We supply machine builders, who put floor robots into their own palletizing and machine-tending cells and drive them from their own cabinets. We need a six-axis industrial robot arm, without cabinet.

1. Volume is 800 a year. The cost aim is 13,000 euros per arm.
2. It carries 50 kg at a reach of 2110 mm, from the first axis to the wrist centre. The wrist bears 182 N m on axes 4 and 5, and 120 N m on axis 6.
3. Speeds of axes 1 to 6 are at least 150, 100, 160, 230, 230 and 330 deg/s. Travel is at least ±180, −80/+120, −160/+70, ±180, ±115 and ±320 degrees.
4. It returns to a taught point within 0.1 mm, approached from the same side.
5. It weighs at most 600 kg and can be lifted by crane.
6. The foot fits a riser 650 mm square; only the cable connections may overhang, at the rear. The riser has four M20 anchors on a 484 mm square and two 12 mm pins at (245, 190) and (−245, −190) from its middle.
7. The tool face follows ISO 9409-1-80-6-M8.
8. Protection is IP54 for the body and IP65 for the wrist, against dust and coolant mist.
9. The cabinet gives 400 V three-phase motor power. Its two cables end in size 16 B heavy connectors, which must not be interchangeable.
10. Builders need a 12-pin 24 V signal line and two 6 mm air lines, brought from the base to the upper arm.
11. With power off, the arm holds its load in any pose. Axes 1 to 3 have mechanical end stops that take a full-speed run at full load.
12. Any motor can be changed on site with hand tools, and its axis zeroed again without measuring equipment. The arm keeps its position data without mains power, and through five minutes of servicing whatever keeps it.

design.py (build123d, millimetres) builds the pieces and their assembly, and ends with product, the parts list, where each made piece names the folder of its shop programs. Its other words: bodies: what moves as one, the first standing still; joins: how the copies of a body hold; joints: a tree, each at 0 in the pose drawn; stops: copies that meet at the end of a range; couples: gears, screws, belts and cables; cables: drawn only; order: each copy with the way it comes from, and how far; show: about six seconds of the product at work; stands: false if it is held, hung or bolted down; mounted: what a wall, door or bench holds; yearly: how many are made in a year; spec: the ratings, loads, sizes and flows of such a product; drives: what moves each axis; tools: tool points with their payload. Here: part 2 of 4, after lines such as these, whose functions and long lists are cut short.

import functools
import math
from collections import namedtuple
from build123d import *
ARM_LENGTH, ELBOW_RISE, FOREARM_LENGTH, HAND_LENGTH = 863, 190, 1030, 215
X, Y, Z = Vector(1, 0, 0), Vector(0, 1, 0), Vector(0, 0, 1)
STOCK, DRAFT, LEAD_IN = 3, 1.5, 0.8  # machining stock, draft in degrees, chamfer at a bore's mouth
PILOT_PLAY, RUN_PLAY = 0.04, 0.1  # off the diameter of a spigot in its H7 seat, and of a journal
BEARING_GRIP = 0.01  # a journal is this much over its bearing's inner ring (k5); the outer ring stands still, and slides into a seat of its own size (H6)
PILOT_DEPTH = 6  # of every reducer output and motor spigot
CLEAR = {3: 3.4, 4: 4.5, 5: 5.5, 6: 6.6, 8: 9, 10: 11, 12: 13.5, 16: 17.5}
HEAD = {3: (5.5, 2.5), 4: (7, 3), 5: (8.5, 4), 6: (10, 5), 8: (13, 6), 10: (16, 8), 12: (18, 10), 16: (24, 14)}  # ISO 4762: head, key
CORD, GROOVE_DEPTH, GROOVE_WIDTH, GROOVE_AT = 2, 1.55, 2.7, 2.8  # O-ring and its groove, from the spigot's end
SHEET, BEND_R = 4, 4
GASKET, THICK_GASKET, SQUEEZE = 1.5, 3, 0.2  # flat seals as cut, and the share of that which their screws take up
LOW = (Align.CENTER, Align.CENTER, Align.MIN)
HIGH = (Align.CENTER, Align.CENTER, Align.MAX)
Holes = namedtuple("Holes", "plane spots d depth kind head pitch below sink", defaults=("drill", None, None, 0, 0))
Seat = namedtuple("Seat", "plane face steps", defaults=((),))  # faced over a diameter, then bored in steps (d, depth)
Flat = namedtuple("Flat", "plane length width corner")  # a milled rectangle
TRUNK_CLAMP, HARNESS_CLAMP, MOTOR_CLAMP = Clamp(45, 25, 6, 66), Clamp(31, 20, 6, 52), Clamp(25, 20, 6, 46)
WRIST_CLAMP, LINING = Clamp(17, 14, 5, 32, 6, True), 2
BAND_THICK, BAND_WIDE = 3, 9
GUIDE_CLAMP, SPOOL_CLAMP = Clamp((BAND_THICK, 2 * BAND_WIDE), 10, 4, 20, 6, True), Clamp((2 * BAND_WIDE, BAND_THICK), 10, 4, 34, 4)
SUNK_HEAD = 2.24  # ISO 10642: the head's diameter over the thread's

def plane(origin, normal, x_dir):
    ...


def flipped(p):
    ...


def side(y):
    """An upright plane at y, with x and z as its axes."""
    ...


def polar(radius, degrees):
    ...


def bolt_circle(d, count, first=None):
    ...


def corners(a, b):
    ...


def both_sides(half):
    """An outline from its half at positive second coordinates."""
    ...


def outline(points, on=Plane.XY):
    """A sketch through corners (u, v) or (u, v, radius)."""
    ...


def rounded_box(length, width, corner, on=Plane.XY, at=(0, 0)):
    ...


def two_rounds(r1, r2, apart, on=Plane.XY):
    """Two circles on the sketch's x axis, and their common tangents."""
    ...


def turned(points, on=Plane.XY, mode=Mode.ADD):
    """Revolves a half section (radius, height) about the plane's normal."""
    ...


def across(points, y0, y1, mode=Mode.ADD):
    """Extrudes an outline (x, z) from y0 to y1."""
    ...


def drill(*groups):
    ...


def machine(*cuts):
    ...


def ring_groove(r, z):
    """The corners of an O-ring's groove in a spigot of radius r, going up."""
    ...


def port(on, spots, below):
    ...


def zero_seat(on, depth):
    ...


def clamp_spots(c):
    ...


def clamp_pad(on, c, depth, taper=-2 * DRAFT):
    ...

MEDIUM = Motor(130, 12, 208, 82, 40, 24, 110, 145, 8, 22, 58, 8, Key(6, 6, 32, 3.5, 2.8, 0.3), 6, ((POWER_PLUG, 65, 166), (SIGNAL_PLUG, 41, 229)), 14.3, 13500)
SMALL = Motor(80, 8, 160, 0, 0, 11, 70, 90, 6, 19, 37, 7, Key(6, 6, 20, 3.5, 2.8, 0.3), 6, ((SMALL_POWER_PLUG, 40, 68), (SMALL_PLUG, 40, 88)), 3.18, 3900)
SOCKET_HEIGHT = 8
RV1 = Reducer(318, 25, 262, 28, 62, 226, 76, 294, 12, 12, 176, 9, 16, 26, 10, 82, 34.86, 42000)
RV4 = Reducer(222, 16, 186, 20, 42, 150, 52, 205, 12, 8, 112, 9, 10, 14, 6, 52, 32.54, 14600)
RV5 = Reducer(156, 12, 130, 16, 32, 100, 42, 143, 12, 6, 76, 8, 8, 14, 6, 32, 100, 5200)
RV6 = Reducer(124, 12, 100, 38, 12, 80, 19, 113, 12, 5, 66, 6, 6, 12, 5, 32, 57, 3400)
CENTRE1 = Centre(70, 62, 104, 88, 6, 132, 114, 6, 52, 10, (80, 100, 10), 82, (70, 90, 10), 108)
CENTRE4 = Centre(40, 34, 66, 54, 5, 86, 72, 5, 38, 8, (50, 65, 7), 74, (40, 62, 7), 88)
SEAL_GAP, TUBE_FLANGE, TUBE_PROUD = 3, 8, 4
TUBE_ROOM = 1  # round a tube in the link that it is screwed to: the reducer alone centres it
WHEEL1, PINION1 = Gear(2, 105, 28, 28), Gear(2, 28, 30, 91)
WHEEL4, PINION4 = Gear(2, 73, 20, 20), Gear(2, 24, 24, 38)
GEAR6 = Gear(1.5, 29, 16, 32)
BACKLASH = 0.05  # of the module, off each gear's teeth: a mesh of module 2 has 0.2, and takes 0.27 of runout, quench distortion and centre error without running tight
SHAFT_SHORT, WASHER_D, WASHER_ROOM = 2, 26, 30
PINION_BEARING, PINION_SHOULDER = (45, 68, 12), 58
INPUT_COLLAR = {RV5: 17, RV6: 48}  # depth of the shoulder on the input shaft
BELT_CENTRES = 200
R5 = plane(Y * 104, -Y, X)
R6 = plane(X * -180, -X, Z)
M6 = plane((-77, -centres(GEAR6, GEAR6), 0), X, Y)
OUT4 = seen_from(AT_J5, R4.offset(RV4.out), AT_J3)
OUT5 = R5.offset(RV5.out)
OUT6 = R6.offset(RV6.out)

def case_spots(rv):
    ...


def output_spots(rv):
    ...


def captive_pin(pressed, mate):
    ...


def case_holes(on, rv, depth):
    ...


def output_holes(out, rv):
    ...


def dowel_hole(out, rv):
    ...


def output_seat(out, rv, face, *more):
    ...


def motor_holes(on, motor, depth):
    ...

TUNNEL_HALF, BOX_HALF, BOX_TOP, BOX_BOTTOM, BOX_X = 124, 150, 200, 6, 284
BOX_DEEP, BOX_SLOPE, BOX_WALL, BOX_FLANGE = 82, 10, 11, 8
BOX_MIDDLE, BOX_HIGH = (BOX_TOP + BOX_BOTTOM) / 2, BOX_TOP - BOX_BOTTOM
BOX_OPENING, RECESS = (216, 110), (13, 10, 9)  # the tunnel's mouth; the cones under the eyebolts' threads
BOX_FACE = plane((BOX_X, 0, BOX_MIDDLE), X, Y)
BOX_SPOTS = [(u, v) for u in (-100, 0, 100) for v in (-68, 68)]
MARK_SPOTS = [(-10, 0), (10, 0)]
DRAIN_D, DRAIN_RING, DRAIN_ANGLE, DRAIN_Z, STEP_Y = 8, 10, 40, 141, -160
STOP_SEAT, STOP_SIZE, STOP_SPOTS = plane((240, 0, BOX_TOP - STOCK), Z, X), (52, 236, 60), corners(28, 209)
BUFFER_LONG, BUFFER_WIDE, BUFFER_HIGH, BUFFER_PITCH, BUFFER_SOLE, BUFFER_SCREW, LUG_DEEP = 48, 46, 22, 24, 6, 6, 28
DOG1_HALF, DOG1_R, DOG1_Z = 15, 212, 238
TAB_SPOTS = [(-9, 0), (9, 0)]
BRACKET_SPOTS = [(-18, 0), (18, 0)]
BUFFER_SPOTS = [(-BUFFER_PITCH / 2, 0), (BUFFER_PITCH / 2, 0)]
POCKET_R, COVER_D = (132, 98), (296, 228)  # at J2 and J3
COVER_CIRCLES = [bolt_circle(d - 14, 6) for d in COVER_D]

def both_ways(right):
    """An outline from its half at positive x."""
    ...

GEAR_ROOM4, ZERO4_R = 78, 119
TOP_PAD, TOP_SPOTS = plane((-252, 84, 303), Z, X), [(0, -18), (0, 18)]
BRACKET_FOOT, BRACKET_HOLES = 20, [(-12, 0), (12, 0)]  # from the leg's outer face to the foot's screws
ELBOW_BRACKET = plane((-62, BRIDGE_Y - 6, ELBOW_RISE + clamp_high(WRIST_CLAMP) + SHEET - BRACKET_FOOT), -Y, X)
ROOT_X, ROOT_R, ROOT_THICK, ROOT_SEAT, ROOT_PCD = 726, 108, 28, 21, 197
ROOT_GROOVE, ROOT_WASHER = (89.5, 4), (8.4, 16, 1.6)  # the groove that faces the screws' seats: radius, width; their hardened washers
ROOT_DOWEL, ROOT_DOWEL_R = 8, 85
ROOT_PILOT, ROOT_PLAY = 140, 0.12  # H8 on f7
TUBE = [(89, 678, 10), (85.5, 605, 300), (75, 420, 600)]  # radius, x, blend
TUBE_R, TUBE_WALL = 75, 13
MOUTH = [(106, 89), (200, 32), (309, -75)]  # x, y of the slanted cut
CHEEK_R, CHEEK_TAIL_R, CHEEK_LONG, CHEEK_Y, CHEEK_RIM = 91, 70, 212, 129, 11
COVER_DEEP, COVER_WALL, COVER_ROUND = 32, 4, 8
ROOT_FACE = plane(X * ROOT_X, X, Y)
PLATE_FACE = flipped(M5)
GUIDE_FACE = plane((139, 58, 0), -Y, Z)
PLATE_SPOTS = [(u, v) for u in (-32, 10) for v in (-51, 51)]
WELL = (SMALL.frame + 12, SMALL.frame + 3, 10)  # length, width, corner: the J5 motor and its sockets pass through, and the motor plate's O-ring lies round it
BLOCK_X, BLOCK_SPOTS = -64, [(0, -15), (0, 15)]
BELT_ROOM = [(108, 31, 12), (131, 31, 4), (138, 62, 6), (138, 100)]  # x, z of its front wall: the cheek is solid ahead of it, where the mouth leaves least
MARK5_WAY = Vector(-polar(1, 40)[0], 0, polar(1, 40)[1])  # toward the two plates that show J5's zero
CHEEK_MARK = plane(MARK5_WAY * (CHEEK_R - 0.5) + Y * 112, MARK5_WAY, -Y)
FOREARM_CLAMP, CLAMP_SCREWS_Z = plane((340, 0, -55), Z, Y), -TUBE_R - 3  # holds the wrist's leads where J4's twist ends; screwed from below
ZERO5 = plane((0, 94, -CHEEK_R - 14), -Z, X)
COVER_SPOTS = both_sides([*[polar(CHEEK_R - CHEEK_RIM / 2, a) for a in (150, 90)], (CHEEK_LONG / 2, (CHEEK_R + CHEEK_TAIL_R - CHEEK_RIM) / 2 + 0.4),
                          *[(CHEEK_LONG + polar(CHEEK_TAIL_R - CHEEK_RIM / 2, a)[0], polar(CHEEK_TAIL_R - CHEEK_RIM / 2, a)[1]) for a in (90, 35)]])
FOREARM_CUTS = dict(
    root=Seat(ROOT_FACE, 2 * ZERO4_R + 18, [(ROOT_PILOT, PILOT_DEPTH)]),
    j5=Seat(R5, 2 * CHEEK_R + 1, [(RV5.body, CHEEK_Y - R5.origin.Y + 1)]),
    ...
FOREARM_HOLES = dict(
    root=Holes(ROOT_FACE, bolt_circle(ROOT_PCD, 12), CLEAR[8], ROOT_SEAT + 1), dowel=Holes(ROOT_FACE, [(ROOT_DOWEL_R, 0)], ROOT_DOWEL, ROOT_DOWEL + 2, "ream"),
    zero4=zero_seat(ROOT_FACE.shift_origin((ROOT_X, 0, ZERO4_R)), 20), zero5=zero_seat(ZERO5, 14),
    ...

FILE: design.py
@functools.cache
def forearm_casting():
    axis, end = plane((0, 0, 0), X, -Y), ROOT_X + STOCK
    with BuildPart() as forearm:
        turned([(0, 150), (TUBE_R, 150), *TUBE[::-1], (ROOT_R, ROOT_X - ROOT_THICK, 3), (ROOT_R, end), (0, end)], axis)
        with BuildPart():  # cheek
            extrude(two_rounds(CHEEK_R, CHEEK_TAIL_R, CHEEK_LONG, side(0)), 140, dir=Y)
            across([(CHEEK_LONG, -CHEEK_TAIL_R + 0.5), (440, -CHEEK_TAIL_R + 2), (440, CHEEK_TAIL_R - 2), (CHEEK_LONG, CHEEK_TAIL_R - 0.5)], 0, 140)
            extrude(outline([(-110, 0), (436, 0), (436, 40), (310, CHEEK_Y - 5, 40), (284, CHEEK_Y + STOCK + 0.8), (-110, CHEEK_Y + STOCK + 0.8)]), 100, both=True, taper=1.1, mode=Mode.INTERSECT)
        extrude(outline([(-120, R5.origin.Y - STOCK), (CHEEK_R + 3, R5.origin.Y - STOCK), *MOUTH, (MOUTH[-1][0] + 10, -TUBE_R - 10), (-120, -TUBE_R - 10)]), 110, both=True, mode=Mode.SUBTRACT)
        extrude(rounded_box(64, 28, 6, GUIDE_FACE.offset(STOCK)), -32)
        for pad in (FOREARM_HOLES["pad"], FOREARM_HOLES["top"]):  # pads for the customer's hoses
            extrude(rounded_box(20, 2 * pad.spots[1][1] + 20, 9, pad.plane), -12, taper=-DRAFT)
        extrude(rounded_box(20, 24, 4, Plane.XY.offset(ROOT_R - 10), (end - 10, 0)), ZERO4_R + 16 - ROOT_R, taper=2)  # lug of J4's pin seat
        extrude(rounded_box(22, 20, 4, side(R5.origin.Y), (92, 62)), 14)  # lug beside the wrist
        extrude(outline([(88, ZERO5.origin.Z), (120, ZERO5.origin.Z), (120, 6 - CHEEK_R), (106, 6 - CHEEK_R), (106, -CHEEK_R - 2), (88, -CHEEK_R - 2)], Plane.YZ), 9, both=True)  # lug of J5's pin seat
        extrude(rounded_box(WRIST_CLAMP.pitch + 18, 20, 9, FOREARM_HOLES["clamp"].plane), -12, taper=-DRAFT)
        with BuildSketch(ROOT_FACE.offset(-ROOT_SEAT - STOCK)):  # pockets of the screws' heads
            with PolarLocations(ROOT_PCD / 2 + 8, 12, 15):
                SlotCenterToCenter(16, ROOT_WASHER[1] + 1)
        extrude(amount=-40, mode=Mode.SUBTRACT)
        # bore, motor well and belt room
        turned([(0, 165), (TUBE_R - TUBE_WALL, 165), *[(r - TUBE_WALL, x, blend) for r, x, blend in TUBE[:0:-1]], (ROOT_PILOT / 2 - STOCK, 690), (ROOT_PILOT / 2 - STOCK, end), (0, end)], axis, Mode.SUBTRACT)
        extrude(outline([(284, 20), (284, CHEEK_Y - 13, 6), (304, CHEEK_Y - 16, 20), (400, 48, 10), (400, 20)]), 52, both=True, mode=Mode.SUBTRACT)
        extrude(rounded_box(*WELL, side(0), (BELT_CENTRES, 0)), 140, dir=Y, mode=Mode.SUBTRACT)
        with BuildPart(mode=Mode.SUBTRACT):
            extrude(two_rounds(CHEEK_R - CHEEK_RIM, CHEEK_TAIL_R - CHEEK_RIM, CHEEK_LONG, side(PLATE_FACE.origin.Y + STOCK)), 40, dir=Y)
            across(both_sides([*BELT_ROOM, (-100, 100)]), 90, CHEEK_Y - 2, Mode.SUBTRACT)
        clamp_pad(FOREARM_CLAMP, WRIST_CLAMP, 10)
        extrude(rounded_box(16, 30, 1, CHEEK_MARK), 2, mode=Mode.SUBTRACT)
    return forearm.part


def make_forearm():
    with BuildPart() as forearm:
        add(forearm_casting())
        machine(*FOREARM_CUTS.values())
        turned([(r, -ROOT_SEAT - z) for r, z in ((ROOT_GROOVE[0], 0), (ROOT_R + 1, 0), (ROOT_R + 1, ROOT_GROOVE[1]), ROOT_GROOVE)], ROOT_FACE, Mode.SUBTRACT)
        drill(*FOREARM_HOLES.values())
    return forearm.part


# ---------------------------------------------------------------- wrist body, about the wrist centre
DISC_R, DISC_Y, WRIST_HUB_R, WRIST_HUB_Y = 86, 101, 58, 36
NOSE_R, NOSE_X, GEAR_ROOM6 = 68, -188, 27
DISC_MARK = plane(MARK5_WAY * (DISC_R - 0.5) + Y * 95, MARK5_WAY, Y)
RING_DOWEL, RING_DOWEL_IN, RING_DOWEL_SPOT = 5, 6, [(RV6.pcd / 2, 0)]  # through the J6 reducer's flange, this far into the wrist body and 2 deeper into the ring, which holds J6's pin seat
SPOOL_FOOT, SPOOL_FOOT_SPOTS = plane((M6.origin.X, 3.5, -55), X, -Z), [(0, -20), (0, -31)]  # where the spool's arm is screwed to a lug under the motor's pad
WRIST_CUTS = dict(
    j5=output_seat(OUT5, RV5, RV5.carrier + 26),
    screws=Seat(OUT5.offset(RV5.web), RV5.out_pcd + 18),
    nose=Seat(plane(X * NOSE_X, -X, Z), 2 * NOSE_R + 4, [(RV6.od + 1, R6.origin.X - NOSE_X), (RV6.body, R6.origin.X - NOSE_X + RV6.back + 1)]),
    lug=Flat(plane(SPOOL_FOOT.origin - Y * 23, X, Y), 46, 32, 9.5),
    pad=Flat(M6, 95, 95, 9.5), motor=Seat(M6, SMALL.spigot + 4, [(SMALL.spigot, PILOT_DEPTH + 1)]))
WRIST_HOLES = dict(
    j5=output_holes(OUT5, RV5), dowel=dowel_hole(OUT5, RV5), j6=case_holes(R6, RV6, 16), motor=motor_holes(M6, SMALL, 14),
    zero=zero_seat(ZERO5.offset(DISC_R + ZERO5.origin.Z), 8),
    ring_dowel=Holes(R6, RING_DOWEL_SPOT, RING_DOWEL, RING_DOWEL_IN, "ream"), spool=Holes(SPOOL_FOOT, SPOOL_FOOT_SPOTS, 5, 12, "tap", below=5),
    grease=port(plane((-114, -38, 50), Z, X), [(0, 0)], 16))


@functools.cache
def wrist_casting():
    j5, j6 = plane((0, 0, 0), Y, X), plane((0, 0, 0), X, -Z)
    with BuildPart() as wrist:
        turned([(0, WRIST_HUB_Y), (WRIST_HUB_R, WRIST_HUB_Y, 4), (WRIST_HUB_R + 3, 54, 20), (DISC_R, 80, 8), (DISC_R, DISC_Y), (0, DISC_Y)], j5)
        turned([(0, NOSE_X - STOCK), (NOSE_R, NOSE_X - STOCK), (NOSE_R, -172), (NOSE_R - 2, -169), (NOSE_R - 2, -160), (NOSE_R, -158), (NOSE_R, -152), (NOSE_R - 2, -150), (NOSE_R - 2, -141, 10), (44.5, -97), (0, -97)], j6)
        # the neck from the hub to the nose: x, y0, y1, half height. It is widest at the mould's parting, as the motor's pad is
        loft([outline(both_sides([(y0, 0), (y0 + 1.5, half, 14), (y1 - 1.5, half, 14), (y1, 0)]), Plane.YZ.offset(x))
              for x, y0, y1, half in ((-160, -10, 48, 36), (-115, -6, 62, 46), (-72, WRIST_HUB_Y, 80, 52), (-30, WRIST_HUB_Y + 2, 78, 46))], ruled=True)
        with BuildPart():  # the motor's pad
            extrude(outline(both_sides([(-46.5, 0), (-45.5, 46, 10), (45.5, 46, 10), (46.5, 0)]), M6.offset(STOCK)), -STOCK - 23)
            across(both_sides([(M6.origin.X + STOCK, 47), (M6.origin.X - 21, 47), (M6.origin.X - 22, 0)]), -100, 10, Mode.INTERSECT)
        turned([(0, -10), (40, -10), (38, -62, 14), (0, -62)], M6)
        turned([(0, -104), (GEAR_ROOM6 + 9, -104), (GEAR_ROOM6 + 9, M6.origin.X - 3, 4), (0, M6.origin.X - 1)], j6)
        extrude(rounded_box(24, 24, 11, WRIST_HOLES["grease"].plane), -24, taper=-DRAFT)
        extrude(rounded_box(18, 33, 3, Plane.XY.offset(SPOOL_FOOT.origin.Z - 10), (M6.origin.X + STOCK - 10, -20)), 36, taper=-DRAFT)  # lug of the spool's arm
        extrude(rounded_box(16, 30, 1, DISC_MARK), 2, mode=Mode.SUBTRACT)
        # rooms
        floor = OUT5.origin.Y + PILOT_DEPTH + STOCK
        turned([(0, floor), (RV5.body / 2 + 3, floor), (RV5.body / 2 + 3, 82), (RV5.od / 2 + 2, 84), (RV5.od / 2 + 2, 110), (0, 110)], j5, Mode.SUBTRACT)
        turned([(0, 20), (RV5.out_pcd / 2 + 10, 20), (RV5.out_pcd / 2 + 10, OUT5.origin.Y - RV5.web - STOCK), (0, OUT5.origin.Y - RV5.web - STOCK)], j5, Mode.SUBTRACT)
        extrude(rounded_box(46, 54, 10, side(36), (-110, 0)), 40, dir=Y, mode=Mode.SUBTRACT)
        turned([(0, -200), (GEAR_ROOM6, -200), (GEAR_ROOM6, -86, 3), (0, -86)], j6, Mode.SUBTRACT)
        turned([(0, 5), (GEAR_ROOM6, 5), (GEAR_ROOM6, -53, 3), (0, -53)], M6, Mode.SUBTRACT)
    return wrist.part


def make_wrist_body():
    with BuildPart() as wrist:
        add(wrist_casting())
        machine(*WRIST_CUTS.values())
        drill(*WRIST_HOLES.values())
    return wrist.part


# ---------------------------------------------------------------- small castings
PLATE_PLANE = plane((BOX_DEEP + BOX_HIGH / 2 * math.tan(math.radians(BOX_SLOPE)) - 12, 0, 0), Vector(*polar(1, BOX_SLOPE)[:1], 0, polar(1, BOX_SLOPE)[1]), Y)
PLATE_SIZE = (2 * BOX_HALF - 4, BOX_HIGH - 2)
LID_SPOTS = [*[(u, v) for u in (-120, 0, 120) for v in (-90, 90)], (-142, 0), (142, 0)]
# The harness enters through a split frame on the box's back, which is screwed on from inside the box, and whose cut-out passes the connectors' inserts
ENTRY_AT, ENTRY_SIZE, ENTRY_WINDOW, ENTRY_SPOTS = (-33, 10), (147, 58, 17), (112, 46), corners(130, 32)
ENTRY_FACE = plane((0, *ENTRY_AT), -X, Y)
BOX_CUTS = dict(back=Flat(flipped(Plane.YZ), 2 * BOX_HALF + 10, BOX_HIGH + 10, 5), rim=Flat(PLATE_PLANE, 2 * BOX_HALF + 10, BOX_HIGH + 20, 5))
BOX_HOLES = dict(flange=Holes(plane(X * BOX_FLANGE, X, Y), BOX_SPOTS, CLEAR[6], BOX_FLANGE + 1), lid=Holes(PLATE_PLANE, LID_SPOTS, 5, 11, "tap"),
                 entry=Holes(flipped(ENTRY_FACE).offset(BOX_FLANGE), ENTRY_SPOTS, CLEAR[5], BOX_FLANGE + 1))
AT_BOX = Pos(BOX_FACE.origin + X * THICK_GASKET * (1 - SQUEEZE))


@functools.cache
def box_casting():
    back = Plane.YZ.offset(-STOCK)
    with BuildPart() as box:
        extrude(rounded_box(2 * BOX_HALF, BOX_HIGH, 8, back), 120, taper=1.1)
        split(bisect_by=PLATE_PLANE.offset(STOCK), keep=Keep.BOTTOM)
        extrude(rounded_box(2 * (BOX_HALF - BOX_WALL - 3), BOX_HIGH - 2 * BOX_WALL - 10, 8, Plane.YZ.offset(BOX_FLANGE)), 120, taper=-1.1, mode=Mode.SUBTRACT)
        extrude(rounded_box(*ENTRY_WINDOW, 5, back, ENTRY_AT), BOX_FLANGE + STOCK, taper=-3, mode=Mode.SUBTRACT)
    return box.part


def make_connector_box():
    with BuildPart() as box:
        add(box_casting())
        machine(*BOX_CUTS.values())
        drill(*BOX_HOLES.values())
    return box.part


COVER_HOLES = Holes(Plane.XY.offset(COVER_DEEP), [(u, -v) for u, v in COVER_SPOTS], CLEAR[4], COVER_DEEP + 0.5, head=(12, 8))


@functools.cache
def cover_casting():
    with BuildPart() as cover:
        extrude(two_rounds(CHEEK_R, CHEEK_TAIL_R, CHEEK_LONG), COVER_DEEP, taper=1.1)
        fillet(cover.faces().sort_by(Axis.Z)[-1].edges(), COVER_ROUND)
        extrude(two_rounds(CHEEK_R - CHEEK_RIM - 2, CHEEK_TAIL_R - CHEEK_RIM - 2, CHEEK_LONG), COVER_DEEP - COVER_WALL - 2, taper=2, mode=Mode.SUBTRACT)
        fillet(cover.faces().filter_by(Plane.XY).sort_by(Axis.Z)[1].edges(), 4)
    return cover.part


def make_cheek_cover():
    with BuildPart() as cover:
        add(cover_casting())
        drill(COVER_HOLES)
    return cover.part


# Guide, spool and arm are a cassette that takes J6's flat cables over J5. They wind like a clock spring between the guide's drum and the spool, never under ten thicknesses' radius,
# with a clamp at each end. The cassette is wound on the bench, plugs in at both ends, and slides out downward with all motors in place. Its z runs toward the cheek, its y downward
DRUM_R, NECK_HALF, NECK_BLEND, GUIDE_HALF, GUIDE_Y, GUIDE_DEEP, GUIDE_WALL, GUIDE_END = 60, 24, 26, 54, 6, 23, 4, 154
SPOOL_R, SPOOL_WALL, SPOOL_FLANGE, SPOOL_ROOM, SPOOL_NOSE, SPOOL_FLOOR, SPOOL_DRAW = 28.5, 3, 2.5, 2, 8.5, 3, 0.3
GUIDE_AT, GUIDE_HIGH = plane(Y * GUIDE_Y, Y, X), GUIDE_FACE.origin.Y - GUIDE_Y
SPOOL_AT, SPOOL_HIGH = plane(Y * SPOOL_FOOT.origin.Y, Y, X), GUIDE_Y + GUIDE_DEEP + SPOOL_ROOM + SPOOL_FLANGE - SPOOL_FOOT.origin.Y
SPOOL_SPOTS = [polar(SPOOL_R - SPOOL_NOSE, a) for a in (-60, 15, 165)]  # the cables turn inward round the first of these bosses
GUIDE_HOLES = Holes(flipped(Plane.XY), [(GUIDE_FACE.origin.X, v) for v, _ in BRACKET_SPOTS], CLEAR[5], GUIDE_HIGH + STOCK + 1, head=(10, 24))
GUIDE_CLAMP_AT = plane((104, -2, GUIDE_WALL), Z, (1, -1, 0))
GUIDE_CLAMP_HOLES = Holes(flipped(GUIDE_CLAMP_AT).offset(GUIDE_WALL), clamp_spots(GUIDE_CLAMP), CLEAR[GUIDE_CLAMP.screw], GUIDE_WALL + 1)
GUIDE_SOCKETS = [plane((u, v, 0), -Z, (*polar(1, outlet), 0)) for u, v, outlet in ((141, 39, 30), (120, 24, 65))]  # power and encoder; x is the way that their plugs point
GUIDE_SOCKET_HOLES = [Holes(on, [(0, 0)], plug.thread, GUIDE_WALL + 2, "tap", pitch=1, below=0.5) for on, (plug, *_) in zip(GUIDE_SOCKETS, SMALL.sockets)]
GUIDE_BORE = Seat(Plane.XY.offset(GUIDE_WALL), 2 * (SPOOL_R + SPOOL_ROOM + 1), [(2 * (SPOOL_R + SPOOL_ROOM), GUIDE_WALL + 1)])


def guide_outline(less, end, on):
    with BuildSketch(on) as sketch:
        Circle(DRUM_R - less)
        add(outline(both_sides([(30, NECK_HALF - less), (88, NECK_HALF - less), (134, GUIDE_HALF - less), (end, GUIDE_HALF - less)])))
        fillet(sketch.vertices().filter_by_position(Axis.X, DRUM_R - 15, DRUM_R - 1), NECK_BLEND + less)
    return sketch.sketch


@functools.cache
def guide_casting():
    rim = Plane.XY.offset(GUIDE_DEEP + STOCK)
    with BuildPart() as guide:
        loft([guide_outline(0, GUIDE_END, Plane.XY.offset(-STOCK)), guide_outline(0.8, GUIDE_END - 0.8, rim)], ruled=True)
        loft([guide_outline(GUIDE_WALL + 1.4, GUIDE_END + 5, Plane.XY.offset(GUIDE_WALL)), guide_outline(GUIDE_WALL + 0.8, GUIDE_END + 5, rim)], ruled=True, mode=Mode.SUBTRACT)
        for spot in GUIDE_HOLES.spots:  # feet
            with Locations((*spot, GUIDE_WALL - 1)):
                Cone(10.5, 9, GUIDE_HIGH + STOCK - GUIDE_WALL + 1, align=LOW)
        with Locations((0, 0, -STOCK)):
            Cone(SPOOL_R + SPOOL_ROOM - STOCK, SPOOL_R + SPOOL_ROOM - STOCK + 0.3, GUIDE_WALL + STOCK, align=LOW, mode=Mode.SUBTRACT)
    return guide.part


def make_cable_guide():
    """Closed face, rim and feet are milled, so that the drum runs true between the J6 motor and the spool's flange."""
    with BuildPart() as guide:
        add(guide_casting())
        split(bisect_by=Plane.XY)
        split(bisect_by=Plane.XY.offset(GUIDE_HIGH), keep=Keep.BOTTOM)
        with BuildSketch(Plane.XY.offset(GUIDE_DEEP)):
            Rectangle(4 * GUIDE_END, 4 * DRUM_R)
            with Locations((GUIDE_FACE.origin.X, 0)):
                Rectangle(24, 60, mode=Mode.SUBTRACT)
        extrude(amount=STOCK, mode=Mode.SUBTRACT)
        machine(GUIDE_BORE)
        drill(GUIDE_HOLES, GUIDE_CLAMP_HOLES, *GUIDE_SOCKET_HOLES)
    return guide.part


SPOOL_HOLES = Holes(Plane.XY.offset(SPOOL_FLOOR), SPOOL_SPOTS, CLEAR[4], SPOOL_FLOOR + 1)


def make_cable_spool():
    core, under, boss, (u, v) = SPOOL_R - SPOOL_WALL, SPOOL_HIGH - SPOOL_FLANGE, SPOOL_NOSE - 0.1, SPOOL_SPOTS[0]
    with BuildPart() as spool:
        turned([(core + SPOOL_DRAW, 0), (SPOOL_R - SPOOL_DRAW, 0), (SPOOL_R, under, SPOOL_WALL / 2), (DRUM_R - 2, under, 1), (DRUM_R - 2, SPOOL_HIGH), (core, SPOOL_HIGH)])
        extrude(outline([(u, v), (u - SPOOL_NOSE - 6, v), (u - SPOOL_NOSE - 6, -DRUM_R), (u + 4, -DRUM_R), (u + 4, v)]), under, taper=1.1, mode=Mode.SUBTRACT)  # the cables' way in
        with Locations(*SPOOL_SPOTS):  # hollow bosses, with the screws on their floors
            Cone(boss - SPOOL_DRAW, boss, SPOOL_HIGH, align=LOW)
            with Locations((0, 0, SPOOL_FLOOR)):
                Cone(boss - SPOOL_WALL - SPOOL_DRAW, boss - SPOOL_WALL, SPOOL_HIGH - SPOOL_FLOOR, align=LOW, mode=Mode.SUBTRACT)
        drill(SPOOL_HOLES)
    return spool.part


# ---------------------------------------------------------------- J1's stop, about its seat on the base
STOP_FLOOR, ROD_D, ROD_HIGH, ROD_LONG = 12, 25, 36, 180
SLIDER, SLIDER_REACH, STOP_RING = (70, 30, 45), 46, (43, 16)  # the slider reaches this far from the rod toward the turret
STOP_TRAVEL = DOG1_HALF + SLIDER[1] / 2 + round(DOG1_R * math.radians(1))
STOP_GAP = STOP_TRAVEL + SLIDER[1] / 2 + STOP_RING[1]  # from the middle to each post
STOP_POST_Y = (STOP_GAP + ROD_LONG / 2) / 2
STOP_HOLES = dict(feet=Holes(Plane.XY.offset(STOP_FLOOR), STOP_SPOTS, CLEAR[12], STOP_FLOOR + 1, head=(20, 2)),
                  rod=Holes(plane((0, ROD_LONG / 2, ROD_HIGH), Y, X), [(0, 0)], ROD_D, ROD_LONG + 2, "ream"),
                  screw=Holes(plane((0, STOP_POST_Y, STOP_SIZE[2]), Z, X), [(0, 0)], 8, STOP_SIZE[2] - ROD_HIGH - 8, "tap", below=2))
SLIDER_BORE = Holes(plane(Y * SLIDER[1] / 2, Y, X), [(0, 0)], ROD_D, SLIDER[1] + 2, "ream")
ROD_SECTION = [(0, 0), (ROD_D / 2 - 1, 0), ((ROD_D - RUN_PLAY) / 2, 1), ((ROD_D - RUN_PLAY) / 2, ROD_LONG - 1), (ROD_D / 2 - 1, ROD_LONG), (0, ROD_LONG)]


@functools.cache
def stop_casting():
    wide, long, high = STOP_SIZE
    lean = (high - STOP_FLOOR) * math.tan(math.radians(DRAFT))
    half = [(long / 2, -STOCK), (long / 2, STOP_FLOOR), (ROD_LONG / 2, STOP_FLOOR, 3), (ROD_LONG / 2 - lean, high, 3), (STOP_GAP + lean, high, 3), (STOP_GAP, STOP_FLOOR, 2)]
    with BuildPart() as bracket:
        extrude(rounded_box(wide, long, 4, Plane.XY.offset(-STOCK)), high + STOCK, taper=DRAFT)
        extrude(outline(both_ways(half), Plane.YZ), wide, both=True, mode=Mode.INTERSECT)
    return bracket.part


def make_stop_bracket():
    with BuildPart() as bracket:
        add(stop_casting())
        split(bisect_by=Plane.XY)
        drill(*STOP_HOLES.values())
    return bracket.part


def make_stop_slider():
    """About the rod. Its underside runs just over the bracket's floor, which keeps it from turning."""
    with BuildPart() as slider:
        with Locations((SLIDER[0] / 2 - SLIDER_REACH, 0, 0)):
            Box(*SLIDER)
        drill(SLIDER_BORE)
    return slider.part


def make_stop_rod():
    return turned_piece(ROD_SECTION)


def make_stop_ring():
    """Its bore grips the rod."""
    (outer, long), bore = STOP_RING, (ROD_D - 0.5) / 2
    return turned_piece([(bore, 0), (outer / 2, 0), (outer / 2 - 0.5, long, 2), (bore, long)])


# ---------------------------------------------------------------- turned pieces: half sections (radius, height)
ADAPTER_R, ADAPTER_BACK = 112, -PILOT_DEPTH
ADAPTER_FRONT = OUT4.origin.X - ROOT_X
ADAPTER_BORE = (CENTRE4.tube + TUBE_ROOM) / 2
ADAPTER_SECTION = [(ADAPTER_BORE, 0), (RV4.carrier / 2, 0), (RV4.carrier / 2, ADAPTER_BACK + LEAD_IN), (RV4.carrier / 2 + LEAD_IN, ADAPTER_BACK), (100, ADAPTER_BACK), (100, 5.5),
                   (ADAPTER_R - 1, 5.5), (ADAPTER_R, 6.5), (ADAPTER_R, ADAPTER_FRONT - 1), (ADAPTER_R - 1, ADAPTER_FRONT), ((ROOT_PILOT - ROOT_PLAY) / 2, ADAPTER_FRONT),
                   ((ROOT_PILOT - ROOT_PLAY) / 2, ADAPTER_FRONT + 4.2), (ROOT_PILOT / 2 - LEAD_IN, ADAPTER_FRONT + 5), (ROOT_PILOT / 2 - 4.5, ADAPTER_FRONT + 5), (ROOT_PILOT / 2 - 4.5, RV4.web),
                   (ADAPTER_BORE + LEAD_IN, RV4.web), (ADAPTER_BORE, RV4.web - LEAD_IN)]
# J4's old grease leaves through the reducer's output, between two of its screws, and through the flange to a plug in its rim
DRAIN4_D, DRAIN4_ANGLE = 6, 240
DRAIN4_AT, DRAIN4_OUT = Vector(*polar(RV4.out_pcd / 2, DRAIN4_ANGLE), 6), Vector(*polar(ADAPTER_R, DRAIN4_ANGLE), 16)
DRAIN4_PORT = Plane(DRAIN4_OUT, z_dir=DRAIN4_OUT - DRAIN4_AT)
ADAPTER_HOLES = dict(
    carrier=output_holes(Plane.XY, RV4), dowel=dowel_hole(Plane.XY, RV4),
    forearm=Holes(Plane.XY.offset(ADAPTER_FRONT), bolt_circle(ROOT_PCD, 12), 8, 15, "tap", below=2.5),
    root_dowel=Holes(Plane.XY.offset(ADAPTER_FRONT), [(-ROOT_DOWEL_R, 0)], ROOT_DOWEL, ROOT_DOWEL, "ream"),
    tube=Holes(Plane.XY.offset(RV4.web), bolt_circle(CENTRE4.tube_pcd, 4), CENTRE4.tube_screw, 10, "tap", below=1.5),
    drain=Holes(plane(DRAIN4_AT - Z * DRAIN4_AT.Z, -Z, X), [(0, 0)], DRAIN_D, DRAIN4_AT.Z + 3),
    grease=port(DRAIN4_PORT, [(0, 0)], 2), passage=Holes(DRAIN4_PORT, [(0, 0)], DRAIN4_D, round((DRAIN4_PORT.origin - DRAIN4_AT).length)))
ROOT_DOWEL_PIN = captive_pin(ADAPTER_HOLES["root_dowel"], FOREARM_HOLES["dowel"])

# ISO 9409-1-80-6-M8: outside 100, pilot 50 H7, six M8 and one 8 H7 on a circle of 80
FLANGE_D, FLANGE_PILOT, FLANGE_PCD = 100, 50, 80
FLANGE_THICK = HAND_LENGTH + OUT6.origin.X
ZERO6 = 6  # height of J6's pin seat on the flange
FLANGE_SECTION = [(0, 0), (RV6.carrier / 2, 0), (RV6.carrier / 2, -3.5), (RV6.carrier / 2 + 0.5, -4), (FLANGE_D / 2 - 0.5, -4), (FLANGE_D / 2, -3.5), (FLANGE_D / 2, FLANGE_THICK - 1),
                  (FLANGE_D / 2 - 1, FLANGE_THICK), (FLANGE_PILOT / 2 + LEAD_IN, FLANGE_THICK), (FLANGE_PILOT / 2, FLANGE_THICK - LEAD_IN), (FLANGE_PILOT / 2, FLANGE_THICK - 6), (0, FLANGE_THICK - 6)]
FLANGE_HOLES = dict(
    carrier=Holes(Plane.XY.offset(FLANGE_THICK), output_spots(RV6), CLEAR[6], FLANGE_THICK + 1, head=(10.5, 7)), dowel=dowel_hole(Plane.XY, RV6),
    tool=Holes(Plane.XY.offset(FLANGE_THICK), bolt_circle(FLANGE_PCD, 6), 8, 10, "tap", below=2.5),
    pin=Holes(Plane.XY.offset(FLANGE_THICK), [(FLANGE_PCD / 2, 0)], 8, 8, "ream"),
    grease=port(Plane.XY.offset(FLANGE_THICK - 6), [(0, 0)], 1)._replace(depth=FLANGE_THICK - 4),  # J6's old grease leaves here, with the tool off
    zero=zero_seat(plane((-FLANGE_D / 2, 0, ZERO6), -X, Y), 6))
RING_D, RING_THICK, RING_LIP = 130, 21, 3  # the lip centres the ring on the reducer's flange
RING_ZERO = zero_seat(plane((-RING_D / 2, 0, ZERO6 + RV6.out - RV6.flange), -X, Y), (RING_D - FLANGE_D) / 2 + 1)
RING_SECTION = [(FLANGE_D / 2 + 0.5, 0), (RV6.od / 2, 0), (RV6.od / 2, 0.5 - RING_LIP), (RV6.od / 2 + 0.5, -RING_LIP), (RING_D / 2 - 0.5, -RING_LIP), (RING_D / 2, 0.5 - RING_LIP),
                (RING_D / 2, RING_THICK - 1), (RING_D / 2 - 1, RING_THICK), (FLANGE_D / 2 + 0.5, RING_THICK)]
RING_PIN = Holes(flipped(Plane.XY), RING_DOWEL_SPOT, RING_DOWEL, RING_DOWEL_IN + 2, "ream")
RING_DOWEL_PIN = captive_pin(WRIST_HOLES["ring_dowel"], RING_PIN._replace(depth=RV6.flange + RING_PIN.depth))
RING_HOLES = Holes(Plane.XY.offset(RING_THICK), case_spots(RV6), CLEAR[5], RING_THICK + 1, head=(9.5, 6))


def turned_piece(section, *holes):
    with BuildPart() as piece:
        turned(section)
        drill(*holes)
    return piece.part


def make_j4_output_flange():
    return turned_piece(ADAPTER_SECTION, *ADAPTER_HOLES.values())


def make_tool_flange():
    return turned_piece(FLANGE_SECTION, *FLANGE_HOLES.values())


def make_wrist_ring():
    return turned_piece(RING_SECTION, RING_HOLES, RING_PIN, RING_ZERO)


def tube_length(c, rv):
    return rv.web + rv.out + c.lip + TUBE_PROUD


def tube_ring_z(rv):
    return rv.web + 8


def tube_section(c, rv):
    """z = 0 is the flange's seat."""
    r, bore, end = (c.tube - PILOT_PLAY) / 2, c.tube_bore / 2, tube_length(c, rv)
    return [(bore + 1, -TUBE_FLANGE), (c.tube_flange / 2 - 0.5, -TUBE_FLANGE), (c.tube_flange / 2, 0.5 - TUBE_FLANGE), (c.tube_flange / 2, 0), (r, 0), *ring_groove(r, tube_ring_z(rv)),
            (r, end - 3), (r - 1, end), (bore + 0.8, end), (bore, end - 0.8), (bore, 1 - TUBE_FLANGE)]


def tube_holes(c):
    return Holes(flipped(Plane.XY).offset(TUBE_FLANGE), bolt_circle(c.tube_pcd, 4), CLEAR[c.tube_screw], TUBE_FLANGE + 1)


def make_j1_cable_tube():
    return turned_piece(tube_section(CENTRE1, RV1), tube_holes(CENTRE1))


def make_j4_cable_tube():
    return turned_piece(tube_section(CENTRE4, RV4), tube_holes(CENTRE4))


def tip_radius(g):
    return g.module * (g.teeth + 2) / 2

def tooth_gaps(g, z):
    """The gaps between involute teeth of 20 degrees; a tooth lies on +x."""
    pressure, pitch_r = math.radians(20), g.module * g.teeth / 2
    base_r, root_r = pitch_r * math.cos(pressure), pitch_r - 1.25 * g.module

    def flank(r, way, less=0.0):
        a = math.acos(min(base_r / r, 1))
        half = (math.pi + 2 * BACKLASH) * g.module / 4 / pitch_r - (math.tan(pressure) - pressure) + math.tan(a) - a
        return polar(r, way * math.degrees(half - less / r))

    low, high = root_r + 0.3 * g.module, tip_radius(g) + 0.1
    with BuildSketch(mode=Mode.PRIVATE) as gap:
        with BuildLine():
            for way in (1, -1):
                ThreePointArc(flank(low, way), flank(pitch_r, way), flank(high, way))
            ThreePointArc(flank(low, 1), (root_r, 0), flank(low, -1))
            Polyline(flank(high, 1), (high + 1, 0), flank(high, -1))
        make_face()
    return [gap.face().moved(Pos(0, 0, z) * Rot(0, 0, 360 * (k + 0.5) / g.teeth)) for k in range(g.teeth)]


def wheel_section(g, c):
    """z = 0 lies on the centre gear's flange."""
    bore, rim = c.bearing[0] / 2 + 3, tip_radius(g) - 6 * g.module - 2
    return [(bore + 0.5, 0), (tip_radius(g), 0), (tip_radius(g), g.face), (rim, g.face), (rim - 3, c.web), (bore, c.web), (bore, 0.5)]


def wheel_holes(c):
    return Holes(Plane.XY.offset(c.web), bolt_circle(c.pcd, 6), CLEAR[c.screw], c.web + 1)


def wheel(g, c):
    with BuildPart() as gear:
        turned(wheel_section(g, c))
        extrude(tooth_gaps(g, 0), g.face, dir=Z, mode=Mode.SUBTRACT)
        drill(wheel_holes(c))
    return gear.part


def hub_length(motor):
    return motor.shaft_length - motor.collar + SHAFT_SHORT


def pinion_hub(g, stock=0.0):
    """The outside of a pinion's hub, up to its teeth; J1's is its bearing's journal and shoulder."""
    hub, foot = g.module * (g.teeth - 4) / 2, g.length - g.face
    if g is PINION1:
        journal = (PINION_BEARING[0] + BEARING_GRIP) / 2 + stock
        return [(journal - 0.5 - stock, 0), (journal, 0.5 + stock), (journal, PINION_SHOULDER), (hub + 1, PINION_SHOULDER), (hub + 1, foot)]
    return [(hub - 0.5, 0), (hub, 0.5), (hub, foot)]


def pinion_section(g, motor):
    """z = 0 lies on the shaft's collar; the teeth are at the far end, round the end washer's recess."""
    bore, seat = motor.shaft / 2, hub_length(motor)
    recess = [(WASHER_ROOM / 2, g.length), (WASHER_ROOM / 2, seat)] if g.length > seat else []
    return [(bore + 0.5, 0), *pinion_hub(g), (tip_radius(g), g.length - g.face), (tip_radius(g), g.length), *recess, (bore, seat), (bore, 0.5)]


def pinion(g, motor):
    with BuildPart() as gear:
        turned(pinion_section(g, motor))
        extrude(tooth_gaps(g, g.length - g.face), g.face, dir=Z, mode=Mode.SUBTRACT)
        Box(motor.shaft / 2 + motor.key.in_hub, motor.key.width, hub_length(motor), align=(Align.MIN, Align.CENTER, Align.MIN), mode=Mode.SUBTRACT)
    return gear.part


def make_j1_wheel():
    return wheel(WHEEL1, CENTRE1)


def make_j4_wheel():
    return wheel(WHEEL4, CENTRE4)


def make_j1_pinion():
    return pinion(PINION1, MEDIUM)


def make_j4_pinion():
    return pinion(PINION4, SMALL)


def make_j6_gear():
    return pinion(GEAR6, SMALL)


# ---------------------------------------------------------------- pieces cut from sheet and plate
# holes: (x, y, d); windows: (x, y, length, width, corner); tapped: drilled after cutting
Blank = namedtuple("Blank", "thick edge holes windows tapped", defaults=((), (), ()))
# The foot runs from the bend along -y; the leg stands on y = 0, holes at (x, height, d). plate: a blank that the leg widens into
Angle = namedtuple("Angle", "width foot leg foot_holes leg_holes plate", defaults=((), None))
HAN_SPOTS, HAN_WINDOW, HAN_SCREWS = [(-72, -40), (-72, 44)], (86, 35), (103, 32)  # size 16 B heavy connector: cut-out and screw pitch
SOCKET_D, AIR_D = 20, 12  # panel holes of the customer's socket and air fittings
SOCKET_RING, AIR_RING, FITTING_BACK, HAN_BACK = 26, 15.5, 14, 18  # mean diameters of their O-rings; lengths behind the seat
BASE_SOCKET, BASE_AIR = (20, 50), [(54, 62), (84, 62)]
EARTH_SPOTS = [(-104, 2), (-76, 2), (-48, 2)]  # a stud for each earth lead: in from the cabinet, out to the lower arm, out to the base
BOARD_SIZE, BOARD_THICK, BOARD_AT, BOARD_SPOTS, STANDOFF = (84, 50), 1.6, (92, -40), corners(76, 42), 10
BOARD_PLUGS = 30  # the two sockets, from the board's middle
BATTERY_AT, BATTERY_SPOTS = (20, -28), [(0, -31), (0, 31)]
HATCH_SIZE, HATCH_WINDOW, HATCH_SPOTS = (56, 110, 6), (40, 78, 4), [(0, -47), (0, 47)]  # the battery comes out on its hatch
# Cables: P power with brake and E encoder of each axis, U user signals, A air, G earth. Each has its own slit grommet in the box's entry frame
CABLE_D = {"P1": 11, "P2": 13, "P3": 11, "P4": 7, "P5": 7, "P6": 7, **dict.fromkeys(("E1", "E2", "E3", "E4", "E5", "E6", "U", "A1", "A2"), 6), "G1": 4, "G2": 4}
CABLE_SPOTS = {**{name: (u, 13) for name, u in zip(("P1", "P2", "P3", "P4", "P5", "P6"), (-48, -33, -18, -5, 6, 17))}, "G2": (32, 0), "G1": (44, 0),
               **{name: (12 * k - 48, -13) for k, name in enumerate(("E1", "E2", "E3", "E4", "E5", "E6", "A2", "A1", "U"))}}
PULLEY_TEETH, PULLEY_Y, BELT_PITCH, BELT_WIDTH = 30, 121, 5, 15
MOTOR_PLATE_THICK, MOTOR_PLATE_HALF, MOTOR_PLATE_FRONT, PLATE_TRAVEL = 6, 57.5, -53, 2
# The plate shuts the belt's room: the motor's spigot is sealed in its bore, and an O-ring in its underside slides on the milled seat round the well.
PLATE_RING, PLATE_GROOVE = (100.5, 89, 13), 2.5  # the middle of the groove: length, width, corner; its width
PLATE_BORE = Seat(flipped(Plane.XY), SMALL.spigot + 4, [(SMALL.spigot, MOTOR_PLATE_THICK + 1)])
BLOCK_SIZE, BLOCK_FRONT, TENSION_SLOPE = (22, 45, 20), -17, 30  # the tension screw slopes, so that a driver reaches it over the pulley


def shifted(spots, by):
    return [(u + by[0], v + by[1]) for u, v in spots]


def sized(spots, d):
    return [(u, v, d) for u, v in spots]


def oblong(length, width, corner):
    return outline([(u, v, corner) for u, v in corners(length, width)])


def disc(d):
    with BuildSketch() as sketch:
        Circle(d / 2)
    return sketch.sketch


HAN_SCREW_SPOTS = [spot for at in HAN_SPOTS for spot in shifted(corners(*HAN_SCREWS), at)]
CONNECTOR_PLATE = Blank(SHEET, oblong(*PLATE_SIZE, 8), [*sized(LID_SPOTS, CLEAR[5]), (*BASE_SOCKET, SOCKET_D), *sized(BASE_AIR, AIR_D), *sized(shifted(BOARD_SPOTS, BOARD_AT), CLEAR[3]), *sized(EARTH_SPOTS, CLEAR[5])],
                        [*[(*at, *HAN_WINDOW, 3) for at in HAN_SPOTS], (*BATTERY_AT, *HATCH_WINDOW)], [(4, [*HAN_SCREW_SPOTS, *shifted(HATCH_SPOTS, BATTERY_AT)])])
BATTERY_HATCH = Blank(SHEET, oblong(*HATCH_SIZE), sized(HATCH_SPOTS, CLEAR[4]), (), [(4, BATTERY_SPOTS)])
HATCH_GASKET = Blank(GASKET, oblong(*HATCH_SIZE), sized(HATCH_SPOTS, CLEAR[4]), [(0, 0, *HATCH_WINDOW)])
PLATE_GASKET = Blank(GASKET, oblong(*PLATE_SIZE, 8), sized(LID_SPOTS, CLEAR[5]), [(0, 0, 2 * (BOX_HALF - BOX_WALL - 4), BOX_HIGH - 2 * BOX_WALL - 6, 8)])
BOX_GASKET = Blank(THICK_GASKET, oblong(2 * BOX_HALF - 4, BOX_HIGH - 2, 8), sized(BOX_SPOTS, CLEAR[6]), [(0, 0, *BOX_OPENING, 4)])
SHOULDER_COVER = Blank(SHEET, disc(COVER_D[0]), sized(COVER_CIRCLES[0], CLEAR[5]))
ELBOW_COVER = Blank(SHEET, disc(COVER_D[1]), sized(COVER_CIRCLES[1], CLEAR[5]))
END_WASHER = Blank(5, disc(WASHER_D), [(0, 0, CLEAR[6])])
BUFFER_PLATE = Blank(BUFFER_SOLE, oblong(BUFFER_LONG, BUFFER_WIDE, 4))
BUFFER_SINKS = Holes(Plane.XY.offset(BUFFER_SOLE), BUFFER_SPOTS, CLEAR[BUFFER_SCREW], BUFFER_SOLE + 1, sink=SUNK_HEAD * BUFFER_SCREW)
# Spreads the J5 output screws' preload over the wrist body's aluminium, at about 100 MPa
PRESSURE_RING = Blank(SHEET, disc(RV5.out_pcd + 17), [(0, 0, RV5.out_pcd - 18), *sized(output_spots(RV5), CLEAR[RV5.out_screw])])
ZERO_PLATE = Blank(1, outline([(3, 0), *both_sides([(5, 1), (5, 7, 1), (-5, 7, 1)])]))  # its notch faces that of the next link's plate
ZERO_POINTER = Blank(SHEET, outline(both_ways([(11, -49, 2), (18, -16), (18, 20, 3)])), sized(TAB_SPOTS, CLEAR[5]))
ZERO_BLOCK = Blank(6, outline([(0, -9), *both_ways([(4, -14), (20, -14, 3), (20, 10, 3)])]), [(u, v, CLEAR[5] + 0.5) for u, v in MARK_SPOTS])
HOSE_CLAMP_AT = (-40, 0)
HOSE_PLATE = Blank(5, outline(both_sides([(14, 26, 4), (-22, 26, 4), (-30, 34, 4), (-49, 34, 3), (-49, 23, 3), (-84, 23, 4)])), [*sized(TOP_SPOTS, CLEAR[6]), (-70, -12, CLEAR[6]), (-70, 12, CLEAR[6])], (),
                   [(HARNESS_CLAMP.screw, shifted([(v, u) for u, v in clamp_spots(HARNESS_CLAMP)], HOSE_CLAMP_AT))])
MOTOR_PLATE = Blank(MOTOR_PLATE_THICK, outline(both_sides([(MOTOR_PLATE_FRONT, MOTOR_PLATE_HALF, 10), (18, MOTOR_PLATE_HALF, 4), (28, 47.5, 4), (-MOTOR_PLATE_FRONT, 47.5, 16)])), [(0, 0, SMALL.spigot - 2 * STOCK)],
                    [(u, v, CLEAR[6] + 2 * PLATE_TRAVEL, CLEAR[6], CLEAR[6] / 2 - 0.1) for u, v in PLATE_SPOTS])
MOTOR_PLATE_THREADS = Holes(flipped(Plane.XY), bolt_circle(SMALL.pcd, 4), SMALL.screw, MOTOR_PLATE_THICK + 2, "tap", below=1.5)
# The spool's arm stands between the J6 motor and the guide. The flat cables come through its window and run down its motor side, under their clamp.
SPOOL_AXIS, SPOOL_CLAMP_AT = (SPOOL_FOOT.origin.Z, -SPOOL_FOOT.origin.X), (0, 47)
SPOOL_ARM = Angle(20, 38, 12, sized(SPOOL_FOOT_SPOTS, CLEAR[5]), plate=Blank(
    SHEET, outline([(10, 12), (10, 60, 10), (0, 103, 4), (-81, 103, 16), (-81, 56, 20), (-10, 30, 10), (-10, 12)]), (), [(SPOOL_AXIS[0] + 12, SPOOL_AXIS[1], 26, 24, 4)],
    [(4, shifted([(v, u) for u, v in (*SPOOL_SPOTS, *shifted(clamp_spots(SPOOL_CLAMP), SPOOL_CLAMP_AT))], SPOOL_AXIS))]))
HARNESS_BRACKET = Angle(44, 32, 83, sized(shifted(BRACKET_HOLES, (0, -BRACKET_FOOT)), CLEAR[6]), [(0, ELBOW_BRACKET.origin.Y + u, CLEAR[WRIST_CLAMP.screw]) for u, _ in clamp_spots(WRIST_CLAMP)])
PANEL_SOCKET, PANEL_AIR = (14, 46), [(-26, 34), (-26, 60)]
USER_PANEL = Angle(86, 32, 76, sized([(u, -20) for u, _ in BRACKET_SPOTS], CLEAR[6]), [(*PANEL_SOCKET, SOCKET_D), *sized(PANEL_AIR, AIR_D)])


def cut_piece(b):
    with BuildPart() as piece:
        with BuildSketch():
            add(b.edge)
            for u, v, d in [*b.holes, *[(*spot, d) for d, spots in b.tapped for spot in spots]]:
                with Locations((u, v)):
                    Circle(d / 2, mode=Mode.SUBTRACT)
            for u, v, *window in b.windows:
                with Locations((u, v)):
                    RectangleRounded(*window, mode=Mode.SUBTRACT)
        extrude(amount=b.thick)
    return piece.part


def bent_piece(a):
    plate = Plane.XZ.location * cut_piece(a.plate) if a.plate else None
    with BuildPart() as piece:
        extrude(outline([(-a.foot, 0), (0, 0, BEND_R + SHEET), (0, a.leg), (-SHEET, a.leg), (-SHEET, SHEET, BEND_R), (-a.foot, SHEET)], Plane.YZ), a.width / 2, both=True)
        fillet(piece.edges().filter_by(Axis.Z).group_by(Axis.Y)[0], 4)
        if a.plate:
            add(plate)
        else:
            fillet(piece.edges().filter_by(Axis.Y).group_by(Axis.Z)[-1], 4)
        for on, holes in ((Plane.XY, a.foot_holes), (Plane.XZ, a.leg_holes)):
            for u, v, d in holes:
                with Locations(on.location * Pos(u, v)):
                    Cylinder(d / 2, SHEET, align=LOW, mode=Mode.SUBTRACT)
    return piece.part


def make_connector_plate():
    return cut_piece(CONNECTOR_PLATE)


def make_battery_hatch():
    return cut_piece(BATTERY_HATCH)


def make_hatch_gasket():
    return cut_piece(HATCH_GASKET)


def make_plate_gasket():
    return cut_piece(PLATE_GASKET)


def make_box_gasket():
    return cut_piece(BOX_GASKET)


def make_shoulder_cover():
    return cut_piece(SHOULDER_COVER)


def make_elbow_cover():
    return cut_piece(ELBOW_COVER)


def make_end_washer():
    return cut_piece(END_WASHER)


def make_zero_pointer():
    return cut_piece(ZERO_POINTER)


def make_zero_block():
    return cut_piece(ZERO_BLOCK)


def make_hose_plate():
    return cut_piece(HOSE_PLATE)


def make_motor_plate():
    blank, (length, width, corner) = cut_piece(MOTOR_PLATE), PLATE_RING
    with BuildPart() as plate:
        add(blank)
        machine(PLATE_BORE)
        with BuildSketch():
            RectangleRounded(length + PLATE_GROOVE, width + PLATE_GROOVE, corner + PLATE_GROOVE / 2)
            RectangleRounded(length - PLATE_GROOVE, width - PLATE_GROOVE, corner - PLATE_GROOVE / 2, mode=Mode.SUBTRACT)
        extrude(amount=GROOVE_DEPTH, mode=Mode.SUBTRACT)
        drill(MOTOR_PLATE_THREADS)
    return plate.part


def make_pressure_ring():
    return cut_piece(PRESSURE_RING)


def make_zero_plate():
    return cut_piece(ZERO_PLATE)


def make_spool_arm():
    return bent_piece(SPOOL_ARM)


def make_harness_bracket():
    return bent_piece(HARNESS_BRACKET)


def make_user_panel():
    return bent_piece(USER_PANEL)


def make_cheek_gasket():
    with BuildPart() as gasket:
        extrude(two_rounds(CHEEK_R, CHEEK_TAIL_R, CHEEK_LONG), GASKET)
        extrude(two_rounds(CHEEK_R - CHEEK_RIM, CHEEK_TAIL_R - CHEEK_RIM, CHEEK_LONG), GASKET, mode=Mode.SUBTRACT)
        with Locations(*COVER_SPOTS):
            Cylinder(CLEAR[4] / 2, GASKET, align=LOW, mode=Mode.SUBTRACT)
    return gasket.part


# The tension screw's tip bears on the upper edge of the motor plate's front
TENSION_LENGTH = 25
TENSION_TIP = plane((MOTOR_PLATE_FRONT - BLOCK_X, 0, MOTOR_PLATE_THICK), (-polar(1, TENSION_SLOPE)[0], 0, polar(1, TENSION_SLOPE)[1]), Y)
BLOCK_HOLES = dict(feet=Holes(Plane.XY.offset(BLOCK_SIZE[2]), BLOCK_SPOTS, CLEAR[5], BLOCK_SIZE[2] + 1),
                   screw=Holes(TENSION_TIP.offset((Vector(BLOCK_FRONT, 0, 0) - TENSION_TIP.origin).dot(TENSION_TIP.z_dir)), [(0, 0)], 5, 19, "tap", below=1))


def make_tension_block():
    (long, wide, high), lean = BLOCK_SIZE, BLOCK_SIZE[2] * math.tan(math.radians(TENSION_SLOPE))
    with BuildPart() as block:
        across([(BLOCK_FRONT, 0), (BLOCK_FRONT + long, 0), (BLOCK_FRONT + long, high), (BLOCK_FRONT + lean, high)], -wide / 2, wide / 2)
        drill(*BLOCK_HOLES.values())
    return block.part


def make_buffer():
    with BuildPart() as buffer:
        extrude(rounded_box(BUFFER_LONG, BUFFER_WIDE, 4), BUFFER_HIGH - BUFFER_SOLE, taper=2)
        fillet(buffer.faces().sort_by(Axis.Z)[-1].edges(), 2)
        with Locations(*BUFFER_SPOTS):
            Cone(7, 7.3, BUFFER_HIGH - BUFFER_SOLE, align=LOW, mode=Mode.SUBTRACT)
    return buffer.part


def make_buffer_plate():
    blank = cut_piece(BUFFER_PLATE)
    with BuildPart() as plate:
        add(blank)
        drill(BUFFER_SINKS)
    return plate.part


def make_battery_board():
    with BuildPart() as board:
        Box(*BOARD_SIZE, BOARD_THICK, align=LOW)
        with Locations(*BOARD_SPOTS):
            Cylinder(1.6, BOARD_THICK, align=LOW, mode=Mode.SUBTRACT)
    return board.part


# ---------------------------------------------------------------- servo motors: flange face on z = 0, shaft toward -z, sockets toward +x
def motor_stations(m):
    """Stator radius, journal radius, and the heights of stator, brake and encoder."""
    stator = (m.flange + 10, round(0.58 * m.length))
    brake = (stator[1] + 14, round(0.84 * m.length))
    end = m.length + m.cap_length
    return 0.42 * m.frame, m.shaft / 2 + 4, stator, brake, (end - 21, end - 4)


def socket_plane(m, k):
    _, out, along = m.sockets[k]
    return plane((out, 0, along), X, Z)


def motor_housing(m):
    bore, journal, stator, brake, encoder = motor_stations(m)
    half, spigot = m.frame / 2, (m.spigot - PILOT_PLAY) / 2
    with BuildPart() as housing:
        extrude(rounded_box(m.frame, m.frame, 0.08 * m.frame), m.flange)
        turned([(0, -PILOT_DEPTH), (spigot - 0.5, -PILOT_DEPTH), (spigot, 0.5 - PILOT_DEPTH), *ring_groove(spigot, GROOVE_AT - PILOT_DEPTH), (spigot, 0), (0, 0)])
        with BuildSketch(Plane.XY.offset(m.flange)) as body:  # an extruded body with fluted corners and shallow recesses
            Rectangle(m.frame - 2, m.frame - 2)
            chamfer(body.vertices(), m.corner)
            with Locations(*bolt_circle(m.pcd + 3, 4)):
                Circle(HEAD[m.screw][0] / 2 + 3, mode=Mode.SUBTRACT)
            if m.cap:
                with PolarLocations(half - 1, 3, 90, 270):
                    Rectangle(3, m.frame / 6, mode=Mode.SUBTRACT)
            with Locations(*[spot for u, v in corners(m.frame - 2, m.frame - 2 * m.corner - 12) for spot in ((u, v), (v, u))]):  # a fine groove beside each corner
                Circle(0.8, mode=Mode.SUBTRACT)
        extrude(amount=m.length - m.flange - (0 if m.cap else 3))
        if not m.cap:  # bevelled end and seam of the encoder's cover
            with BuildSketch(Plane.XY.offset(m.length - 3)) as end:
                Rectangle(m.frame - 4, m.frame - 4)
                chamfer(end.vertices(), 2 * m.corner + 2)
            extrude(amount=3, taper=45)
            with BuildSketch(Plane.XY.offset(m.length - 14)):
                Rectangle(m.frame, m.frame)
                Rectangle(m.frame - 4, m.frame - 4, mode=Mode.SUBTRACT)
            extrude(amount=1, mode=Mode.SUBTRACT)
        if m.cap:
            with BuildSketch(Plane.XY.offset(m.length - 0.2 * m.frame)) as shield:  # rear shield
                Rectangle(m.frame, m.frame)
                chamfer(shield.vertices(), 0.75 * m.corner)
                with Locations(*bolt_circle(m.pcd + 3, 4)):
                    Circle(HEAD[m.screw][0] / 2 + 2, mode=Mode.SUBTRACT)
            extrude(amount=0.2 * m.frame)
            extrude(rounded_box(m.cap + 10, m.cap + 10, 0.22 * m.cap + 5, Plane.XY.offset(m.length)), 5)  # the cap and its flange
            extrude(rounded_box(m.cap, m.cap, 0.22 * m.cap, Plane.XY.offset(m.length)), m.cap_length)
            fillet(housing.faces().sort_by(Axis.Z)[-1].edges(), 3)
        for k, (plug, *_) in enumerate(m.sockets):
            with Locations(socket_plane(m, k).offset(-3)):
                Cylinder(plug.thread / 2, SOCKET_HEIGHT + 3, align=LOW)
        with Locations(*bolt_circle(m.pcd, 4)):
            Cylinder(CLEAR[m.screw] / 2, m.flange, align=LOW, mode=Mode.SUBTRACT)
        turned([(0, -PILOT_DEPTH), (journal, -PILOT_DEPTH), (journal, stator[0] - 4), (bore, stator[0] - 4), (bore, stator[1] + 4), (journal, stator[1] + 4), (journal, brake[0]), (bore - 6, brake[0]),
                (bore - 6, brake[1]), (journal, brake[1]), (journal, encoder[0]), (25, encoder[0]), (25, encoder[1]), (0, encoder[1])], mode=Mode.SUBTRACT)
    return housing.part


def ring(inner, outer, low, high):
    return turned_piece([(inner, low), (outer, low), (outer, high), (inner, high)])


def motor_stator(m):
    bore, _, (low, high), *_ = motor_stations(m)
    gap, heads = 0.6 * bore + 0.5, 0.08 * m.frame
    return turned_piece([(gap + 2, low), (bore - 4, low), (bore - 4, low + heads), (bore, low + heads), (bore, high - heads), (bore - 4, high - heads), (bore - 4, high), (gap + 2, high),
                         (gap + 2, high - heads), (gap, high - heads), (gap, low + heads), (gap + 2, low + heads)])


def motor_brake(m):
    bore, journal, _, brake, _ = motor_stations(m)
    return ring(journal, bore - 6, *brake)


def motor_encoder(m):
    return ring(5, 25, *motor_stations(m)[4])


def keyed_end(m):
    """Cuts keyway and end thread into a shaft that points to -z from a collar at z = -m.collar."""
    with BuildSketch(Plane.YZ.offset(m.shaft / 2 - m.key.in_shaft), mode=Mode.PRIVATE) as keyway:
        with Locations((0, key_height(m))):
            SlotOverall(m.key.length, m.key.width, rotation=90)
    extrude(keyway.sketch, m.key.height, mode=Mode.SUBTRACT)
    drill(end_thread(m))


def key_height(m):
    return m.key.length / 2 + 2 - m.shaft_length


def end_thread(m):
    return Holes(flipped(Plane.XY).offset(m.shaft_length), [(0, 0)], m.end_screw, 2.8 * m.end_screw, "tap", below=1)


def motor_rotor(m):
    bore, journal, (low, high), _, encoder = motor_stations(m)
    r, shaft = journal - RUN_PLAY / 2, (m.shaft - 0.02) / 2
    with BuildPart() as rotor:
        turned([(0, -m.shaft_length), (shaft - 0.5, -m.shaft_length), (shaft, 0.5 - m.shaft_length), (shaft, -m.collar), (r, -m.collar), (r, low - 3.9), (r + 4, low - 3.9), (r + 4, low + 6),
                (0.6 * bore, low + 6), (0.6 * bore, high - 6), (r + 4, high - 6), (r + 4, high + 3.9), (r, high + 3.9), (r, encoder[0] - 1), (4.5, encoder[0] - 1), (4.5, encoder[1] - 4), (0, encoder[1] - 4)])
        keyed_end(m)
    return rotor.part


def parallel_key(m):
    with BuildPart() as key:
        with BuildSketch():
            SlotOverall(m.key.length, m.key.width)
        extrude(amount=m.key.height)
        chamfer(key.faces().sort_by(Axis.Z)[0].edges() + key.faces().sort_by(Axis.Z)[-1].edges(), m.key.chamfer)
    return key.part


def keys(m, *shafts):
    return copies([shaft * plane((m.shaft / 2 - m.key.in_shaft, 0, key_height(m)), X, Z).location for shaft in shafts], parallel_key(m))


def elbow_plug(p):
    """Screwed on a socket along z; the cable leaves along +x."""
    with BuildPart() as plug:
        Cylinder(p.d / 2, 0.45 * p.height, align=LOW)
        Cylinder(0.43 * p.d, p.height + 0.43 * p.d, align=LOW)
        fillet(plug.faces().sort_by(Axis.Z)[-1].edges(), 0.2 * p.d)
        with Locations(Plane.YZ.location * Pos(0, p.height)):
            Cylinder(0.38 * p.d, p.reach, align=LOW)
            with Locations((0, 0, p.reach)):
                Cylinder(0.45 * p.d, 0.3 * p.reach, align=HIGH)
        Cylinder(p.thread / 2, SOCKET_HEIGHT + 1, align=LOW, mode=Mode.SUBTRACT)
    return plug.part


def panel_socket(p):
    """Screwed through the guide's floor from inside; z = 0 is the closed face. Its flat cable is moulded into the side of its back."""
    back = -GUIDE_WALL - 2 * BAND_WIDE
    return turned_piece([(0, back), (p.d / 2, back, 1), (p.d / 2, -GUIDE_WALL), (p.thread / 2, -GUIDE_WALL), (p.thread / 2, SOCKET_HEIGHT), (0, SOCKET_HEIGHT)])


# ---------------------------------------------------------------- reducers: the case's seat on z = 0, the output toward +z.
def main_bearings(rv):
    """Section size of the two main bearings and their heights."""
    size = round(min((rv.body - rv.carrier) / 2 - 4, 14))
    rear = -rv.back + (16 if rv in INPUT_COLLAR else 6) + size / 2
    return size, (rear, rv.front - 3 - size / 2)


def bearing_room(rv, z, more=0.0):
    s = main_bearings(rv)[0] / 2 + more
    return [(rv.carrier / 2 + u, z + v, 0.6 * s) for u, v in corners(2 * s, 2 * s)]


def main_bearing(rv):
    return turned_piece(bearing_room(rv, 0))
